**Kick-off: 100 A plug-in fuse, link and base**

Builders of low-voltage distribution cabinets want a single-pole fuse to protect outgoing cables: a knife-blade fuse link and the open base it plugs into. A blown link is thrown away and the base stays. We plan 100,000 sets a year.

**Duty**
- 400 V AC, 50 Hz, 100 A, class gG: carries 125 A for two hours, opens within two hours at 160 A, and clears faults up to 100 kA.
- The link loses no more than 11 W at 100 A.
- Indoors behind a cabinet door, up to 40 °C, for many years. Contact pressure must not fade with heat.

**Must fit (IEC 60269-2, size 00)**
- Blades 6 x 15 mm, 78.5 ±1.5 mm over their ends. The base must also take other makers' links with square-edged blades.
- Grip lugs for the standard insulated handle: 45 ±1.5 mm apart inside, seat 35 mm above the blades' lower edge, top 45 mm above it, neck 6 mm, head 10 mm wide.
- Base contacts 56.5 ±1.5 mm apart inside.
- M8 terminals 100 mm apart, for cable lugs up to 5 mm thick, tightened to 10 N m.
- Two M6 panel screws, 25 mm apart.

**Room and safety**
- Poles stand side by side at 35 mm centres without barriers.
- No more than 90 mm from panel to top.
- Live metal keeps 5.5 mm clearance from the earthed panel and from the next pole, and 6.3 mm creepage to the panel.
- Pulling a link takes 60 to 250 N.

**Cost:** 4.50 euros factory cost for link and base together.

**Means:** we have presses, plastics moulding, die casting, machining, welding and plating in house. Regular suppliers cover springs, technical ceramics, headed parts, rubber, extrusions, cut sheet and standard hardware.

# The design

**What the brief fixes, and what it leaves**

The standard sets the blades, lugs, studs and panel holes. I choose what lies between them. The lugs end 45 mm above the blades' lower edge, so a 90 mm height leaves at most 45 mm below the blades for base and contacts. At 35 mm centres with 5.5 mm clearance, no live part may be wider than 29.5 mm.

Four load cases matter: 100 A for years, a 250 N push or pull by the handle, 10 N m at each terminal, and the pressure of a short circuit. I take 4 MPa for the last, an estimate until a breaking test.

**A narrow link**

A 30 mm wide body would give the element more room, but its live end plates would leave only 5 mm to the next pole. I make the body 21 mm wide, 36 mm high and 43 mm long. A 1 mm gasket at each end sets the lugs 45 mm apart.

**Opening slowly at 160 A and fast at 100 kA**

The element is one copper strip, 12 x 0.15 mm. Four rows of 1.8 mm holes leave five 0.6 mm necks per row, or 0.45 mm² of copper. In a short circuit all four rows melt, and four arcs in series share the voltage. Quartz sand around the strip cools them.

Copper alone melts at 1,085 °C, far too hot for a slow overload. A tin band across the middle melts at 232 °C and dissolves the strip there. I estimate that the tin stays solid at 125 A and melts at 160 A. This depends on cooling through the sand, so a type test must settle the necks.

The strip has about 0.57 mΩ. At 100 A that is 100² x 0.00057 = 5.7 W cold, and about 7.5 W warm with its joints.

**Holding the arc's pressure**

The body is steatite. A moulded plastic body would be cheaper, but an arc would char it and leave a conducting track. Extrusion suits the volume and asks for one section along the length. The recesses and coarse screw threads are cut before firing, and the ends are ground after it. The side walls are 3 mm, the floor 6 mm and the roof 7.5 mm, with 3 mm inside corners.

The sand chamber opens about 275 mm² at each end, so 4 MPa pushes each end plate with 1,100 N. Two screws on a diagonal take 550 N each, and more as the plate pries. I expect a ceramic thread to hold about 1,700 N. The prying, the screws' tightening load and the bending of plates and side walls must still be worked out before release. Four screws per plate would add 400,000 screws a year.

The plates are 1.9 mm aluminium. Each forms a closed loop around a blade, and in steel the alternating current would heat that loop. One die makes both plates; an extra punch adds the sand hole to one of them. A brass cup closes this hole.

**Getting a welded element into a closed body**

The strip must be welded to both blades before it goes in, because no electrode reaches inside afterwards. Each blade therefore ends in a flange that passes through the chamber. The unit goes in 6 mm high, then drops so that the flanges lie in 2 mm recesses. Gasket and plate clamp them there.

The blades are cold-formed from copper rod. Milling each from a 14 x 20 mm bar would turn about two thirds of it into chips.

**Contacts that keep their grip**

A blade has upright flat sides, while a terminal tail lies flat. Ears folded up from the tail's sides would need a blank about 72 mm wide and 31 mm long. I fork a 20 mm strip about 60 mm long and twist each leg a quarter turn, which takes little more than half the copper. Tail and leaves are one piece, with no joint to heat up.

The contact is 1.9 mm copper. The tail carries 100 A / 38 mm² = 2.6 A/mm², the two legs 3.5 A/mm². Warm copper relaxes, so it cannot provide all the grip. Phosphor bronze springs better but has about 15% of copper's conductivity, and the legs of each contact would lose about 1.2 W instead of 0.2 W. A steel ring spring around each pair of leaves provides most of the force.

I estimate 95 N on each of four faces, about 65 N of it from the ring. With a friction of 0.3, pulling takes 4 x 95 x 0.3 = 114 N.

The ring is 2.5 mm wire on a 12 mm radius, 26.5 mm wide outside. A 15 mm radius would make it 32.5 mm wide and leave 2.5 mm to the next pole.

**A base that hides its live screws**

The base is compression-moulded BMC, a glass-filled thermoset that does not soften beside a hot terminal. Its seats are 22 mm above the panel, with 1° of draft and no undercuts. Two posts rise between the contact legs and stop the blades at 35 mm. Above them the throat is 6 mm wide, so a square-edged 6 mm blade just goes home.

Screwing the contacts from above would need threaded inserts. I tap the copper tail instead and put an M4 screw in from below, in a well. Two pegs pressed out of the tail sit in pockets of the base and resist the terminal's torque.

**Terminals and bought parts**

An M8 bolt is pressed into each tail by its knurl, with its head underneath. Two flats of the head lie along the tail, so a second spanner goes straight in from the outer end. With a flat turned to the base, only 0.25 mm from it, the spanner would come in aslant and grip only part of one flat. A hollow in the base's end clears the head's corner by 0.6 mm. Tail 1.9, cable lug 5, washers 3.6 and nut 6.8 mm add up to 17.3 mm, so a 20 mm shank leaves two threads showing. Screws, washers, nuts and the tin band are bought.

**Order of assembly**

1. Fit a ring and a bolt to each contact, lower the contacts onto the base and screw them from below. Add washers and nuts.
2. Weld the element to the blades and melt on the tin.
3. Pass this unit through the body, drop it, and fit gaskets, plates and screws.
4. Fill with sand under vibration and press in the cup.
5. Push the link into the base.

**Check against the brief**

The model below still has the tight throat. It holds up release: no tools for contact or base are ordered until it is changed.

- **125 A, 160 A and 100 kA:** to be tested, the last at 400 V. The cooling and the 4 MPa are estimates.
- **Loss, 11 W:** to be tested, about 7.5 W by estimate.
- **Size 00 fit:** met, except for square-edged blades. Blades 6 x 15 mm and 78.5 mm over all, lugs 45 mm apart inside with seats at 35 mm, tops at 45 mm, 6 mm necks and 10 mm heads, contacts 56 mm, terminals 100 mm, panel holes 25 mm. A 5 mm cable lug fits under the nut. Square-edged blades are a miss: the throat has no play on a 6.0 mm blade, and some will be thicker. It must be made wider than the thickest blade the standard allows, the lean of the leaves worked out again to keep their grip, and the fit then tested.
- **Height, 90 mm:** met, 35 + 45 = 80 mm.
- **Clearance to the next pole, 5.5 mm:** met. The rings leave 8.5 mm, and about 8 mm when a blade opens them.
- **Clearance and creepage to the panel, 5.5 and 6.3 mm:** met. The lowest live metal, the contact screw head, is 18 - 1 - 3.1 = 13.9 mm above it, and no surface path is shorter than that.
- **Pull, 60 to 250 N:** 114 N by estimate, to be tested.
- **Grip after years of heat:** to be tested, in air at 40 °C. The steel rings are there for this.
- **Terminal torque, 10 N m:** to be tested. It needs a second spanner on the bolt head, which grips two whole flats, as these end 3 mm short of the base. With one spanner, 10 N m over the pegs' 12.4 mm spacing puts about 800 N on each. Over 4 x 1.1 mm that is about 180 MPa, near what the moulding bears. Friction under the screw helps, but the instructions must ask for two spanners.
- **Cost, 4.50 euros:** not costed. Material, press and assembly time and suppliers' prices must be added up before tools are ordered. The forked contact, headed blades, shared plate die, extruded body and two-screw plates serve it.

Three more weak spots stay open. The M4 screw has under three turns of thread in the tail; a 250 N pull loads it with about 200 N, and I expect it to strip near 2,500 N. That leaves out the tightening load, which must be set safely below stripping, with a conical washer to match. About 100 N upward on a stud bends the tail, so the instructions must call for a cable support nearby. The round end of each contact's slit has no play at the corners of the base's post, so the post's corners must be rounded before the base's tool is ordered, and the first parts need a trial fit.

design.py (build123d, millimetres) builds the pieces and their assembly, and ends with product, the parts list, where each made piece names the folder of its shop programs. Its other words: bodies: what moves as one, the first standing still; joins: how the copies of a body hold; joints: a tree, each at 0 in the pose drawn; holds_by: the pair that keeps a setting, or hand, or load; stops: copies that meet at the end of a range; springs: their two ends; order: each copy with the way it comes from, and how far; show: about six seconds of the product at work; stands: false if it is held, hung or bolted down; mounted: what a wall, door or bench holds; comes_out: pulls right out; part_of: the larger machine; yearly: how many are made in a year; spec: the ratings, loads, sizes and flows of such a product; tools: tool points with their payload; fills: oil, gas, sand, potting or vacuum in a vessel, not drawn.

FILE: design.py
"""Knife-blade fuse link, size 000, 100 A gG, on an open size 00 base."""
from math import acos, cos, degrees, radians, sin, tan

from build123d import *


# Base
BASE_L, BASE_W, FOOT_L, SEAT_GAP, LIP_L = 86.5, 21.5, 61, 55, 4
DECK_Z, LIP_Z, SEAT_Z = 12.5, 18, 22
DRAFT, EDGE_R = 1, 0.5
FIX_PITCH, FIX_D, FIX_BORE_D, FIX_FLOOR = 25, 6.5, 13, 4.5  # NH00 base fixing holes
RIB_H, RIB_W = 6, 5.5
REST_X, REST_L, REST_W = 29.5, 3.8, 4.5  # the blade lands on a rest between the contact's legs
POCKET_D, POCKET_H = 4.2, 1.4  # for the contact's dimples
SCREW_X, SCREW_D, SCREW_L, SCREW_HOLE = 36.5, 4, 14, 4.5
WELL_W = 10.5  # keeps the live screw head away from the panel
HEAD_ROOM = 17  # for the corners of the bolt heads, whose flats lie along the tails for a second spanner

# Contact
SHEET, BEND_R = 1.9, 1.9
OVER_TAILS, TAIL_W, SLIT = 118, 20, 5
DIMPLE_X, DIMPLE_PITCH, DIMPLE_D, DIMPLE_H = 37.5, 12.4, 4, 1.1
PUNCH_R = 0.9  # least corner radius of the stamped outlines
CLIP_GAP, LEAF_W = 56, 8  # NH00 base clips
TWIST_Z, TWIST_H, TWIST_BOW = 31, 13, 0.8  # a long twist keeps the legs' outer edges from tearing
LEAN = 3  # degrees that the free leaves lean in: about 5.5 apart, and under 5 with their ring (NH00 base)
FLARE_Z, FLARE_R, FLARE_ANGLE, FLARE_L = 48, 4, 20, 3.5
LEAD_W, LEAD_H = 1.8, 3  # this corner leads the link in lengthwise, past its lower screw

# Terminal bolt
STUD_PITCH, STUD_D, STUD_L, STUD_LEAD = 100, 8, 20, 1.25  # NH00 base terminals
STUD_HOLE, KNURL_D, KNURL_L = 8.4, 8.5, 1.8  # a straight knurl, 8.8 over its crests, bites into the tail and holds the bolt
HEX_AF, HEX_D, HEX_CHAMFER, BOLT_HEAD_H, BOLT_POINT = 13, 15.2, 1, 5.3, 0.8

# Ring spring, and its seats in the leaves
WIRE, RING_R, HOOK_R, RING_OFFSET, RING_PLAY, TIP_Z = 2.5, 12, 5, 3, 0.4, 46.5
RING_PRELOAD = 7  # degrees that the free ring is wound tighter than it is drawn
TIP_CHAMFER, TIP_HOLE = 0.6, 2.1  # a coned end centres itself in a hole

# Link
OVER_BLADES, BLADE_T, BLADE_H, BLADE_Z = 78.5, 6, 15, 35  # NH00 fuse blades
EDGE_T, TAPER_H, BACK_R = 2.4, 5, 2
LUG_GAP, LUG_SEAT, LUG_H, LUG_W, NECK_H, NECK_W = 45, 35, 10, 10, 3, 6  # NH00 fuse grip lugs
BEAD_L, BEAD_W, BEAD_H = 6, 1.9, 0.6
SHOULDER = 3
PLATE_HOLE, GASKET_HOLE, SLOT_PLAY = 3.2, 3, 0.1
BODY_W, BODY_H, BODY_R, BODY_Z = 21, 36, 1.5, 49.5
CORNER_Y, CORNER_Z = 6.5, 13.5  # screw holes, from the body's axis
GASKET_T = 1  # the plate screws squeeze it by about a tenth, which is not drawn
WALL, ROOM_R, ROOF_Z, TROUGH_W, TROUGH_Z = 3, 3, 60, 9, 37.5  # the room for the sand, whose thick floor and roof hold the arc's pressure
THREAD_D, THREAD_CORE, THREAD_PITCH, THREAD_L = 2.9, 2.3, 1.3, 13  # coarse threads, cut in the body before it is fired
FLANGE_D, FLANGE_W, FLANGE_T, FLANGE_Z, TOE_W = 20, 14, 2, 43.5, 3  # the blade's foot
RECESS_PLAY, FLANGE_DROP = 0.25, 6  # the flanges pass through the body so much higher, and drop into recesses in its ends
STRIP_W, STRIP_T, STRIP_Z = 12, 0.15, 46.5  # 0.57 milliohm: the tin stays solid at 125 A and melts at 160 A
CRANK_X, CRANK_H, CRANK_R, CRANK_ANGLE, TAB_L = 15, 1.4, 0.3, 60, 3.4
ROWS, ROW_PITCH, NECKS, NECK_HOLE = 4, 7, 5, 1.8  # 0.45 mm2 of copper is left in each row
BAND_W, BAND_T = 3, 0.6
PLUG_Z, PLUG_D, PLUG_RIM, PLUG_L, PLUG_T, PLUG_R = 56.5, 5, 6.5, 3.5, 0.38, 1.2
FILL_HOLE = 4.9  # in the plate at +x

# Bought parts
NUT_H = 6.8
CONTACT_SCREW, PLATE_SCREW = (SCREW_D, SCREW_L, 8, 3.1, 0.5, 2), (THREAD_D, THREAD_L, 5.5, 2.4, 1.1, 1)  # shank, head, point, slots
WASHER_M8, WASHER_M4, SPRING_WASHER = (8.4, 16, 1.6), (4.3, 9, 1), (8.2, 14.8, 2)  # bore, outside, thickness

TAIL_Z = SEAT_Z + SHEET
LEAF_Z = TWIST_Z + TWIST_H
JAW_Y = BLADE_T / 2
LEAF_Y = JAW_Y + SHEET / 2
LEG_Y = TAIL_W / 2 - LEAF_W
LEG_X = CLIP_GAP / 2 + LEAF_Y - LEG_Y  # each leg is twisted about the upright at LEG_X, LEAF_Y
RING_Z = TAIL_Z + RING_PLAY + WIRE / 2 + RING_R
HOOK_ANGLE = degrees(acos((TIP_Z - RING_Z - HOOK_R) / (RING_R - HOOK_R)))
HOOK_Y = (RING_R - HOOK_R) * sin(radians(HOOK_ANGLE))
TIP_Y = JAW_Y + SHEET - (TIP_Z - LEAF_Z) * tan(radians(LEAN)) - (TIP_HOLE - WIRE) / 2 - TIP_CHAMFER
BODY_L = LUG_GAP - 2 * GASKET_T
KNIFE_L = (OVER_BLADES - BODY_L) / 2
CRANK_RUN = CRANK_H / tan(radians(CRANK_ANGLE))
TAB_X = BODY_L / 2 - FLANGE_T - STRIP_T / 2
LUG_Z = BLADE_Z + LUG_SEAT - BODY_Z
BEAD_Z = LUG_Z + NECK_H / 2
PLATE_SCREWS = [(CORNER_Y, CORNER_Z), (-CORNER_Y, -CORNER_Z)]  # on a diagonal
ENDS = [Rot(0, 0, 180), Rot(0, 0, 0)]
BODY_ENDS = [end * Plane.YZ.offset(BODY_L / 2).location for end in ENDS]
ON_PLANE, UNDER_PLANE = (Align.CENTER, Align.CENTER, Align.MIN), (Align.CENTER, Align.CENTER, Align.MAX)


def symmetric(*half):
    return [*half, *[(-x, y) for x, y in reversed(half)]]


BLADE_CORNERS = symmetric((EDGE_T / 2, 0), (BLADE_T / 2, TAPER_H), (BLADE_T / 2, BLADE_H))
FLANGE_CORNERS = symmetric((TOE_W / 2, -FLANGE_D / 2), (FLANGE_W / 2, 0), (FLANGE_W / 2, FLANGE_D))
PLATE_CORNERS = symmetric((BODY_W / 2, -BODY_H / 2), (BODY_W / 2, LUG_Z - SHOULDER), (BODY_W / 2 - SHOULDER, LUG_Z), (NECK_W / 2, LUG_Z),
                          (NECK_W / 2, LUG_Z + NECK_H), (LUG_W / 2, LUG_Z + NECK_H), (LUG_W / 2, LUG_Z + LUG_H))


def dimple_pegs(diameter):
    """The pegs under the dimples of the contact at +x. Their outer side is square"""
    with BuildSketch() as pegs:
        with Locations((DIMPLE_X, 0)), GridLocations(0, DIMPLE_PITCH, 1, 2):
            Circle(diameter / 2)
            Rectangle(diameter / 2, diameter, align=(Align.MIN, Align.CENTER))
    return pegs.sketch


def make_base():
    """Origin: middle of the face on the panel."""
    slope = tan(radians(DRAFT))
    with BuildPart() as base:
        with BuildSketch(Plane.XZ):
            Polygon((0, 0), (FOOT_L / 2, 0), (BASE_L / 2 - LIP_L, LIP_Z), (BASE_L / 2, LIP_Z), (BASE_L / 2, SEAT_Z),
                    (SEAT_GAP / 2, SEAT_Z), (SEAT_GAP / 2 - slope * (SEAT_Z - DECK_Z), DECK_Z), (0, DECK_Z), align=None)
            mirror(about=Plane.YZ)
        extrude(amount=BASE_W / 2, both=True)
        draft(base.faces().filter_by(Axis.Y) + base.faces().filter_by(Axis.X), Plane.XY.offset(SEAT_Z), -DRAFT)
        fillet(base.edges().filter_by(Axis.Y).filter_by_position(Axis.Z, 0, DECK_Z), EDGE_R)
        with BuildSketch(Plane.XZ):  # gussets
            Polygon((SEAT_GAP / 2 - RIB_H, DECK_Z), (SEAT_GAP / 2, DECK_Z), (SEAT_GAP / 2, DECK_Z + RIB_H), align=None)
            mirror(about=Plane.YZ)
        extrude(amount=RIB_W / 2, both=True)
        draft(base.faces().filter_by(Axis.Y), Plane.XY.offset(DECK_Z), DRAFT)
        with BuildSketch(Plane.XY.offset(SEAT_Z)):  # rests
            with GridLocations(2 * REST_X, 0, 2, 1):
                Rectangle(REST_L, REST_W)
        extrude(amount=BLADE_Z - SEAT_Z, taper=DRAFT)
        with BuildSketch(Plane.XY.offset(SEAT_Z)), Locations(ENDS):  # pockets
            add(dimple_pegs(POCKET_D))
        extrude(amount=-POCKET_H, taper=DRAFT, mode=Mode.SUBTRACT)
        with BuildSketch():  # screw wells, open to the ends
            with GridLocations(2 * SCREW_X + WELL_W, 0, 2, 1):
                SlotCenterToCenter(WELL_W, WELL_W)
        extrude(amount=LIP_Z, taper=DRAFT, mode=Mode.SUBTRACT)
        with GridLocations(STUD_PITCH, 0, 2, 1):  # hollows in the ends, beside the bolt heads
            Cone(HEAD_ROOM / 2, HEAD_ROOM / 2 - slope * SEAT_Z, SEAT_Z, align=ON_PLANE, mode=Mode.SUBTRACT)
        for pitch, diameter, low, high in ((FIX_PITCH, FIX_D, 0, FIX_FLOOR), (FIX_PITCH, FIX_BORE_D, FIX_FLOOR, DECK_Z),
                                           (2 * SCREW_X, SCREW_HOLE, LIP_Z, SEAT_Z)):
            with Locations((0, 0, low)), GridLocations(pitch, 0, 2, 1):  # cored holes
                Cone(diameter / 2, diameter / 2 + slope * (high - low), high - low, align=ON_PLANE, mode=Mode.SUBTRACT)
    return base.part


def make_contact():
    """The leaves are drawn as formed, pressing into the blade. Origin: underside of the tail, in the middle plane of the legs."""
    tail_l, twist_z = OVER_TAILS / 2 - LEG_X, TWIST_Z - SEAT_Z
    with BuildPart() as contact:
        with BuildSketch(Plane.XZ):  # half the tail, and one leg
            with BuildLine():
                FilletPolyline((tail_l, SHEET), (SHEET / 2, SHEET), (SHEET / 2, twist_z), radius=BEND_R)
                offset(amount=SHEET, side=Side.LEFT)
            make_face()
        extrude(amount=TAIL_W / 2, dir=(0, 1, 0))
        fillet(contact.edges().group_by(Axis.X)[-1].sort_by(Axis.Y)[-1], PUNCH_R)
        Box(SHEET, 2 * LEG_Y, twist_z, align=ON_PLANE, mode=Mode.SUBTRACT)
        leg = contact.faces().sort_by(Axis.Z)[-1]
        add(Solid.extrude_linear_with_rotation(leg, (0, LEAF_Y, twist_z), (0, 0, TWIST_H), -90))
        for plane, low, high in ((Plane.YZ, TAIL_W / 2, LEAF_Y + SHEET / 2), (Plane.XZ, SHEET / 2, TAIL_W / 2 - LEAF_Y)):
            with BuildSketch(plane):  # the twisted edge is trimmed from the end and from the side
                with BuildLine():
                    edge = SagittaArc((high, LEAF_Z - SEAT_Z), (low, twist_z), TWIST_BOW)
                    Polyline(edge @ 1, (TAIL_W, twist_z), (TAIL_W, LEAF_Z - SEAT_Z), edge @ 0)
                make_face()
            extrude(amount=TAIL_W, both=True, mode=Mode.SUBTRACT)
        with BuildSketch():  # the slit between the legs ends round
            with Locations((SHEET / 2 + BEND_R, 0)):
                SlotOverall(TAIL_W, SLIT, align=(Align.MAX, Align.CENTER))
        extrude(amount=twist_z, mode=Mode.SUBTRACT)
        with BuildSketch(Plane.YZ):  # room for a square NH00 blade, down to the rest
            Polygon(*symmetric((SLIT / 2, twist_z), (JAW_Y, BLADE_Z - SEAT_Z), (JAW_Y, LEAF_Z - SEAT_Z)), align=None)
        extrude(amount=TAIL_W, both=True, mode=Mode.SUBTRACT)
        with BuildSketch(Plane.YZ.offset(CLIP_GAP / 2 - LEG_X)):  # leaf and flare
            with BuildLine():
                root = JernArc((JAW_Y, LEAF_Z - SEAT_Z), (0, 1), FLARE_R, LEAN)
                face = PolarLine(root @ 1, FLARE_Z - LEAF_Z, 90 + LEAN)
                knee = JernArc(face @ 1, face % 1, FLARE_R + SHEET, -FLARE_ANGLE - LEAN)
                PolarLine(knee @ 1, FLARE_L, 90 - FLARE_ANGLE)
                offset(amount=SHEET, side=Side.RIGHT)
            make_face()
        extrude(amount=LEAF_W, dir=(1, 0, 0))
        with BuildSketch(Plane.XZ):
            with Locations((CLIP_GAP / 2 - LEG_X, contact.vertices().sort_by(Axis.Z)[-1].Z)):
                Polygon((0, 0), (0, -LEAD_H), (LEAD_W, 0), align=None)
        extrude(amount=TAIL_W, both=True, mode=Mode.SUBTRACT)
        with Locations(Plane((RING_OFFSET, 0, TIP_Z - SEAT_Z), z_dir=(0, 1, 0))):
            Hole(TIP_HOLE / 2)
        mirror(about=Plane.XZ)
        with Locations((DIMPLE_X - LEG_X, 0, SHEET)), GridLocations(0, DIMPLE_PITCH, 1, 2):
            Hole(DIMPLE_D / 2, DIMPLE_H)
        with BuildSketch(), Locations((-LEG_X, 0)):  # the dimples are half-sheared, and their pegs take the terminal's torque
            add(dimple_pegs(DIMPLE_D))
        extrude(amount=-DIMPLE_H)
        for x, diameter in ((STUD_PITCH / 2, STUD_HOLE), (SCREW_X, SCREW_D)):
            with Locations((x - LEG_X, 0)):
                Hole(diameter / 2, SHEET)
    return contact.part


def make_ring_spring():
    """An open ring whose ends turn in to the leaves. Origin: its centre."""
    with BuildPart() as ring:
        with BuildLine():
            tip = Line((TIP_Y, TIP_Z - RING_Z), (HOOK_Y, TIP_Z - RING_Z))
            hook = JernArc(tip @ 1, tip % 1, HOOK_R, -HOOK_ANGLE)
            bow = JernArc(hook @ 1, hook % 1, RING_R, 2 * HOOK_ANGLE - 360)
            hook = JernArc(bow @ 1, bow % 1, HOOK_R, -HOOK_ANGLE)
            Line(hook @ 1, (-TIP_Y, TIP_Z - RING_Z))
        with BuildSketch(Plane(tip @ 0, z_dir=tip % 0)):
            Circle(WIRE / 2)
        sweep()
        chamfer(ring.faces().filter_by(GeomType.PLANE).edges(), TIP_CHAMFER)
    return ring.part


def blade_section(play=0):
    """Round back and tapered lower edge. Origin: middle of that edge."""
    with BuildSketch() as section:
        Polygon(*BLADE_CORNERS, align=None)
        fillet(section.vertices().group_by(Axis.Y)[-1], BACK_R)
        fillet(section.vertices().group_by(Axis.Y)[0], EDGE_T / 2)
        if play:
            offset(amount=play, kind=Kind.INTERSECTION)
    return section.sketch


def flange_section(play=0):
    """A trimmed disc that covers the blade's slot all round and misses the lower screw. Origin: its centre."""
    with BuildSketch() as section:
        Polygon(*FLANGE_CORNERS, align=None)
        Circle(FLANGE_D / 2, mode=Mode.INTERSECT)
        if play:
            offset(amount=play)
    return section.sketch


def make_body(length=BODY_L):
    """Origin: its middle."""
    rise = FLANGE_D / (FLANGE_W - TOE_W)  # of the flange's lower edges
    ledge_z, wall_y = FLANGE_Z + FLANGE_DROP, BODY_W / 2 - WALL
    with BuildSketch() as room:  # it narrows to a trough for the element, whose walls back the flanges
        Polygon(*symmetric((TROUGH_W / 2, TROUGH_Z), (TROUGH_W / 2, ledge_z - rise * (wall_y - TROUGH_W / 2)),
                           (wall_y, ledge_z), (wall_y, ROOF_Z)), align=None)
        fillet(room.vertices(), ROOM_R)
    with BuildPart() as body:
        with BuildSketch(Plane.YZ):
            RectangleRounded(BODY_W, BODY_H, BODY_R)
            with Locations((0, -BODY_Z)):
                add(room.sketch, mode=Mode.SUBTRACT)
        extrude(amount=length / 2, both=True)
        with BuildSketch(*[end * Pos(0, FLANGE_Z - BODY_Z, -FLANGE_T) for end in BODY_ENDS]):
            add(flange_section(RECESS_PLAY))
        extrude(amount=length, mode=Mode.SUBTRACT)
        with Locations(BODY_ENDS), Locations(PLATE_SCREWS):
            Hole(THREAD_CORE / 2, THREAD_L)  # the threads are drawn at their core
    return body.part


def make_blade():
    """Plate and gasket clamp the flange in the body's recess. Origin: on the lower edge, in the face that bears on the gasket."""
    with BuildPart() as blade:
        with BuildSketch(Plane.YZ):
            add(blade_section())
        extrude(amount=KNIFE_L, dir=(1, 0, 0))
        with BuildSketch(Plane.YZ), Locations((0, FLANGE_Z - BLADE_Z)):
            add(flange_section())
        extrude(amount=FLANGE_T, dir=(-1, 0, 0))
    return blade.part


def make_end_plate(filler=False):
    """Origin: on the body's axis, in the face on the gasket."""
    with BuildPart() as plate:
        with BuildSketch() as outline:
            Polygon(*PLATE_CORNERS, align=None)
            fillet(outline.vertices(), PUNCH_R)
            with Locations((0, BLADE_Z - BODY_Z)):
                add(blade_section(SLOT_PLAY), mode=Mode.SUBTRACT)
            with Locations(PLATE_SCREWS):
                Circle(PLATE_HOLE / 2, mode=Mode.SUBTRACT)
            if filler:
                with Locations((0, PLUG_Z - BODY_Z)):
                    Circle(FILL_HOLE / 2, mode=Mode.SUBTRACT)
        extrude(amount=SHEET)
        for z, mode in ((SHEET, Mode.ADD), (0, Mode.SUBTRACT)):  # a bead stiffens the lug's neck
            with BuildSketch(Plane.XY.offset(z)):
                with Locations((0, BEAD_Z)):
                    SlotOverall(BEAD_L + 2 * BEAD_H, BEAD_W + 2 * BEAD_H, rotation=90)
            extrude(amount=BEAD_H, taper=45, mode=mode)
    return plate.part


def make_gasket():
    """Origin: on the body's axis, in the face on the body."""
    with BuildPart() as gasket:
        with BuildSketch():
            RectangleRounded(BODY_W, BODY_H, BODY_R)
            with Locations((0, BLADE_Z - BODY_Z)):
                add(blade_section(), mode=Mode.SUBTRACT)
            with Locations(PLATE_SCREWS):
                Circle(GASKET_HOLE / 2, mode=Mode.SUBTRACT)
            with Locations((0, PLUG_Z - BODY_Z)):
                Circle(PLUG_D / 2, mode=Mode.SUBTRACT)
        extrude(amount=GASKET_T)
    return gasket.part


def make_plug(rim=PLUG_RIM):
    """A drawn cup that shuts the hole for the sand. Origin: under its rim."""
    with BuildPart() as plug:
        with BuildSketch(Plane.XZ):
            with BuildLine():
                FilletPolyline((0, -PLUG_L), (PLUG_D / 2, -PLUG_L), (PLUG_D / 2, 0), (rim / 2, 0), radius=[PLUG_R, PLUG_T])
                offset(amount=PLUG_T, side=Side.LEFT)
            make_face()
        revolve()
    return plug.part


def make_element():
    """Four rows of necks give four arcs in series; cranks take up length and heat; the tabs lie on the flanges. Origin: its middle."""
    with BuildPart() as element:
        with BuildSketch(Plane.XZ):
            with BuildLine():
                FilletPolyline(*symmetric((-TAB_X, CRANK_H + TAB_L), (-TAB_X, CRANK_H), (-CRANK_X - CRANK_RUN, CRANK_H), (-CRANK_X, 0)),
                               radius=CRANK_R + STRIP_T / 2)
            trace(line_width=STRIP_T)
        extrude(amount=STRIP_W / 2, both=True)
        with GridLocations(ROW_PITCH, STRIP_W / NECKS, ROWS, NECKS + 1):
            Hole(NECK_HOLE / 2)
    return element.part


def make_solder_band():
    """Tin that eats through the element in a lasting overload."""
    with BuildPart() as band:
        Box(BAND_W, STRIP_W, BAND_T, align=ON_PLANE)
    return band.part


def make_hexagon(height, bore=0):
    """A nut, or a bolt's head."""
    with BuildPart() as hexagon:
        Cylinder(HEX_D / 2, height, align=ON_PLANE)
        chamfer(hexagon.edges().filter_by(GeomType.CIRCLE), HEX_CHAMFER)
        with BuildSketch():
            RegularPolygon(HEX_AF / 2, 6, major_radius=False)
        extrude(amount=height, mode=Mode.INTERSECT)
        if bore:
            Hole(bore / 2)
    return hexagon.part


def make_terminal_bolt():
    """Pressed into the tail up to its head, which takes a second spanner. Origin: under the head."""
    with BuildPart() as bolt:
        Cylinder(STUD_D / 2, STUD_L, align=UNDER_PLANE)
        chamfer(bolt.edges().sort_by(Axis.Z)[0], BOLT_POINT)
        Cylinder(KNURL_D / 2, KNURL_L, align=UNDER_PLANE)
        add(make_hexagon(BOLT_HEAD_H))
    return bolt.part


def make_washer(bore, outside, thickness, split=0):
    with BuildPart() as washer:
        with BuildSketch():
            Circle(outside / 2)
            Circle(bore / 2, mode=Mode.SUBTRACT)
            if split:
                Rectangle(outside, split, align=(Align.MAX, Align.CENTER), mode=Mode.SUBTRACT)
        extrude(amount=thickness)
    return washer.part


def make_screw(diameter, length, head_d, head_h, point, slots):
    """A pan head with one slot, or with two that cross."""
    with BuildPart() as screw:
        Cylinder(diameter / 2, length, align=UNDER_PLANE)
        chamfer(screw.edges().sort_by(Axis.Z)[0], point)
        Cylinder(head_d / 2, head_h, align=ON_PLANE)
        fillet(screw.edges().sort_by(Axis.Z)[-1], 0.6 * head_h)
        with Locations((0, 0, head_h)), PolarLocations(0, slots, angular_range=180):
            Box(head_d / slots, diameter / 4, 0.4 * head_h, align=UNDER_PLANE, mode=Mode.SUBTRACT)
    return screw.part


if __name__ == "__main__":
    contact, ring, blade, gasket = make_contact(), make_ring_spring(), make_blade(), make_gasket()
    bolt, nut = make_terminal_bolt(), make_hexagon(NUT_H, STUD_D)
    contact_screw, plate_screw = make_screw(*CONTACT_SCREW), make_screw(*PLATE_SCREW)
    washer, spring_washer, screw_washer = make_washer(*WASHER_M8), make_washer(*SPRING_WASHER, 1), make_washer(*WASHER_M4)
    outward, downward = Plane.YZ.location, Rot(180, 0, 0)
    studs = [end * Pos(STUD_PITCH / 2, 0, 0) for end in ENDS]
    faces = [Pos(0, 0, BODY_Z) * end for end in BODY_ENDS]
    strip = Pos(0, CRANK_H / 2, STRIP_Z) * Plane.XZ.location
    assembly = Compound(children=[
        Location() * make_base(),  # Base-1
        *[end * Pos(LEG_X, 0, SEAT_Z) * contact for end in ENDS],  # Contact
        *[end * Pos(LEG_X + RING_OFFSET, 0, RING_Z) * outward * ring for end in ENDS],  # Ring spring
        *[end * Pos(SCREW_X, 0, LIP_Z) * downward * screw_washer for end in ENDS],  # Screw washer
        *[end * Pos(SCREW_X, 0, LIP_Z - WASHER_M4[2]) * downward * contact_screw for end in ENDS],  # Contact screw
        *[stud * Pos(0, 0, SEAT_Z) * downward * bolt for stud in studs],  # Terminal bolt
        *[stud * Pos(0, 0, TAIL_Z) * washer for stud in studs],  # Terminal washer
        *[stud * Pos(0, 0, TAIL_Z + WASHER_M8[2]) * spring_washer for stud in studs],  # Spring washer
        *[stud * Pos(0, 0, TAIL_Z + WASHER_M8[2] + SPRING_WASHER[2]) * Rot(0, 0, 30) * nut for stud in studs],  # Terminal nut
        Pos(0, 0, BODY_Z) * make_body(),  # Body-1
        strip * make_element(),  # Fuse element-1
        strip * Pos(0, 0, STRIP_T / 2) * make_solder_band(),  # Solder band-1
        *[end * Pos(BODY_L / 2, 0, BLADE_Z) * blade for end in ENDS],  # Blade
        *[face * gasket for face in faces],  # Gasket
        faces[0] * Pos(0, 0, GASKET_T) * make_end_plate(),  # End plate-1
        faces[1] * Pos(0, 0, GASKET_T) * make_end_plate(filler=True),  # Filler plate-1
        faces[1] * Pos(0, PLUG_Z - BODY_Z, GASKET_T + SHEET + PLUG_T) * make_plug(),  # Filler plug-1
        *[face * Pos(*at, GASKET_T + SHEET) * plate_screw for face in faces for at in PLATE_SCREWS],  # Plate screw
    ])

UP, DOWN, STROKE = [0, 0, 1], [0, 0, -1], 25
SIDES = {1: [-1, 0, 0], 2: [1, 0, 0]}
PLATES = {1: "End plate-1", 2: "Filler plate-1"}
product = {
    "name": "NH000 fuse link, 100 A gG, on an NH00 base",
    "yearly": 100000,
    "pieces": {
        "Base": {"folder": "base", "material": "BMC", "finish": "#b9bab2 plastic"},
        "Contact": {"folder": "contact", "material": "copper ETP", "finish": "tin",  # half-hard strip, tapped through its own thickness
                    "threads": [{"male": False, "d": SCREW_D, "pitch": 0.7, "from": [SCREW_X - LEG_X, 0, 0], "to": [SCREW_X - LEG_X, 0, SHEET]}]},
        "Ring spring": {"folder": "ring_spring", "material": "spring steel", "finish": "zinc steel"},
        "Body": {"folder": "body", "material": "ceramic steatite", "finish": "#ddd2a8 ceramic"},
        "Blade": {"folder": "blade", "material": "copper ETP", "finish": "tin"},
        "End plate": {"folder": "end_plate", "material": "aluminium 5052-H32", "finish": "aluminium"},
        "Filler plate": {"folder": "filler_plate", "material": "aluminium 5052-H32", "finish": "aluminium"},
        "Filler plug": {"folder": "filler_plug", "material": "brass C260", "finish": "brass"},
        "Gasket": {"folder": "gasket", "material": "aramid paper", "finish": "#76684c paper"},
        "Fuse element": {"folder": "element", "material": "copper ETP", "finish": "copper"},
        "Terminal bolt": {"folder": "terminal_bolt", "material": "bolt steel 23MnB4", "finish": "zinc steel",
                          "threads": [{"male": True, "d": STUD_D, "pitch": STUD_LEAD, "from": [0, 0, -STUD_L], "to": [0, 0, -KNURL_L - STUD_LEAD]}]},
        "Solder band": {"bought": f"tin solder preform {STRIP_W} x {BAND_W} x {BAND_T}", "material": "tin", "finish": "tin", "grams": 0.16},
        "Plate screw": {"bought": f"TAPPING {THREAD_D}x{THREAD_L}"},
        "Contact screw": {"bought": f"ISO7045 M{SCREW_D}x{SCREW_L}"},
        "Screw washer": {"bought": f"conical spring washer DIN 6796 {SCREW_D}", "material": "spring steel", "finish": "zinc steel", "grams": 0.4},  # drawn pressed flat
        "Terminal washer": {"bought": f"ISO7089 M{STUD_D}"},
        "Spring washer": {"bought": f"spring lock washer DIN 127 B{STUD_D}", "material": "spring steel", "finish": "zinc steel", "grams": 1.7},  # drawn pressed flat
        "Terminal nut": {"bought": f"ISO4032 M{STUD_D}"},
    },
    "bodies": {
        "base": ["Base-1"],
        "link": ["Body-1", "Fuse element-1", "Solder band-1", "Filler plug-1", *PLATES.values(),
                 *[f"{name}-{n}" for name in ("Blade", "Gasket") for n in SIDES], *[f"Plate screw-{n}" for n in range(1, 5)]],
    },
    "joins": [
        ["Solder band-1", "Fuse element-1", "solder"],
        *[["Fuse element-1", f"Blade-{n}", "weld"] for n in SIDES],  # resistance spot welds
        ["Filler plug-1", "Filler plate-1", "press"],
        *[[f"Terminal bolt-{n}", f"Contact-{n}", "press"] for n in SIDES],
        *[[f"Ring spring-{n}", f"Contact-{n}", "snap"] for n in SIDES],  # the ring is spread until its ends drop into their seats
    ],
    "joints": [{"name": "pull", "type": "slide", "on": "base", "moves": "link", "at": [0, 0, BLADE_Z], "axis": UP, "range": [0, STROKE],
                "comes_out": True, "holds_by": ["Contact-1", "Blade-1"]}],  # both clips hold, with about 95 N on each of four leaves
    "stops": [{"joint": "pull", "at": 0, "between": [f"Blade-{n}", "Base-1"]} for n in SIDES],
    "springs": [{"copy": f"Ring spring-{n}", "from": ["base", [side[0] * (LEG_X + RING_OFFSET), -TIP_Y, TIP_Z]],
                 "to": ["base", [side[0] * (LEG_X + RING_OFFSET), TIP_Y, TIP_Z]]} for n, side in SIDES.items()],
    "fills": [{"in": "Body-1", "of": "quartz sand", "litres": 0.011}],  # vibrated into the closed link through the filler plate, and topped up
    "order": [
        {"put": ["Base-1"]},
        *[step for n, side in SIDES.items() for step in (
            {"group": f"clip {n}", "steps": [
                {"put": [f"Contact-{n}"]},
                {"put": [f"Ring spring-{n}"], "from": side, "travel": 30},
                {"put": [f"Terminal bolt-{n}"], "from": DOWN, "travel": 25}]},
            {"put": [f"@clip {n}"], "from": UP, "travel": 20})],
        *[{"put": [f"{name}-{n}" for n in SIDES], "from": DOWN, "travel": 35} for name in ("Screw washer", "Contact screw")],
        *[{"put": [f"{name}-{n}" for n in SIDES], "from": UP, "travel": 35} for name in ("Terminal washer", "Spring washer", "Terminal nut")],
        {"group": "insert", "steps": [
            {"put": ["Fuse element-1"]},
            *[{"put": [f"Blade-{n}"], "from": side, "travel": 15} for n, side in SIDES.items()],
            {"put": ["Solder band-1"], "from": [0, -1, 0], "travel": 10}]},
        {"group": "link", "steps": [
            {"put": ["Body-1"]},
            {"put": ["@insert"], "path": [[0, 0, FLANGE_DROP], [65, 0, 0]]},
            *[{"put": copies, "from": side, "travel": 25} for n, side in SIDES.items()
              for copies in ([f"Gasket-{n}"], [PLATES[n]], [f"Plate screw-{2 * n - 1}", f"Plate screw-{2 * n}"])],
            {"put": ["Filler plug-1"], "from": SIDES[2], "travel": 20}]},  # after the sand
        {"put": ["@link"], "from": UP, "travel": STROKE},
    ],
    "show": [{"move": {"pull": STROKE}, "seconds": 3}, {"move": {"pull": 0}, "seconds": 3}],
    "stands": False,
    "mounted": ["Base-1"],
    "part_of": "low-voltage distribution cabinet",
    "spec": {
        "mates": [["Blade-1", "NH00 fuse"], ["Base-1", "NH00 base"], *[[f"Terminal bolt-{n}", "stud M8"] for n in SIDES]],
        "swap": {"pull": UP, "grip": "End plate-1", "release": "friction", "live": False, "tools": True},
        "volts": 400, "amps": 100, "hz": 50, "ka": 100, "watts_lost": 7.5, "cooling": "AN", "ip": 0,  # open, IP00
        "size": [OVER_TAILS, None, BLADE_Z + LUG_SEAT + LUG_H], "grams": 240,
        # the link is pushed home with 250 N
        "loads": [{"on": PLATES[n], "newtons": 125, "way": DOWN, "at": [side[0] * (LUG_GAP + SHEET) / 2, 0, BLADE_Z + LUG_SEAT]} for n, side in SIDES.items()],
    },
}
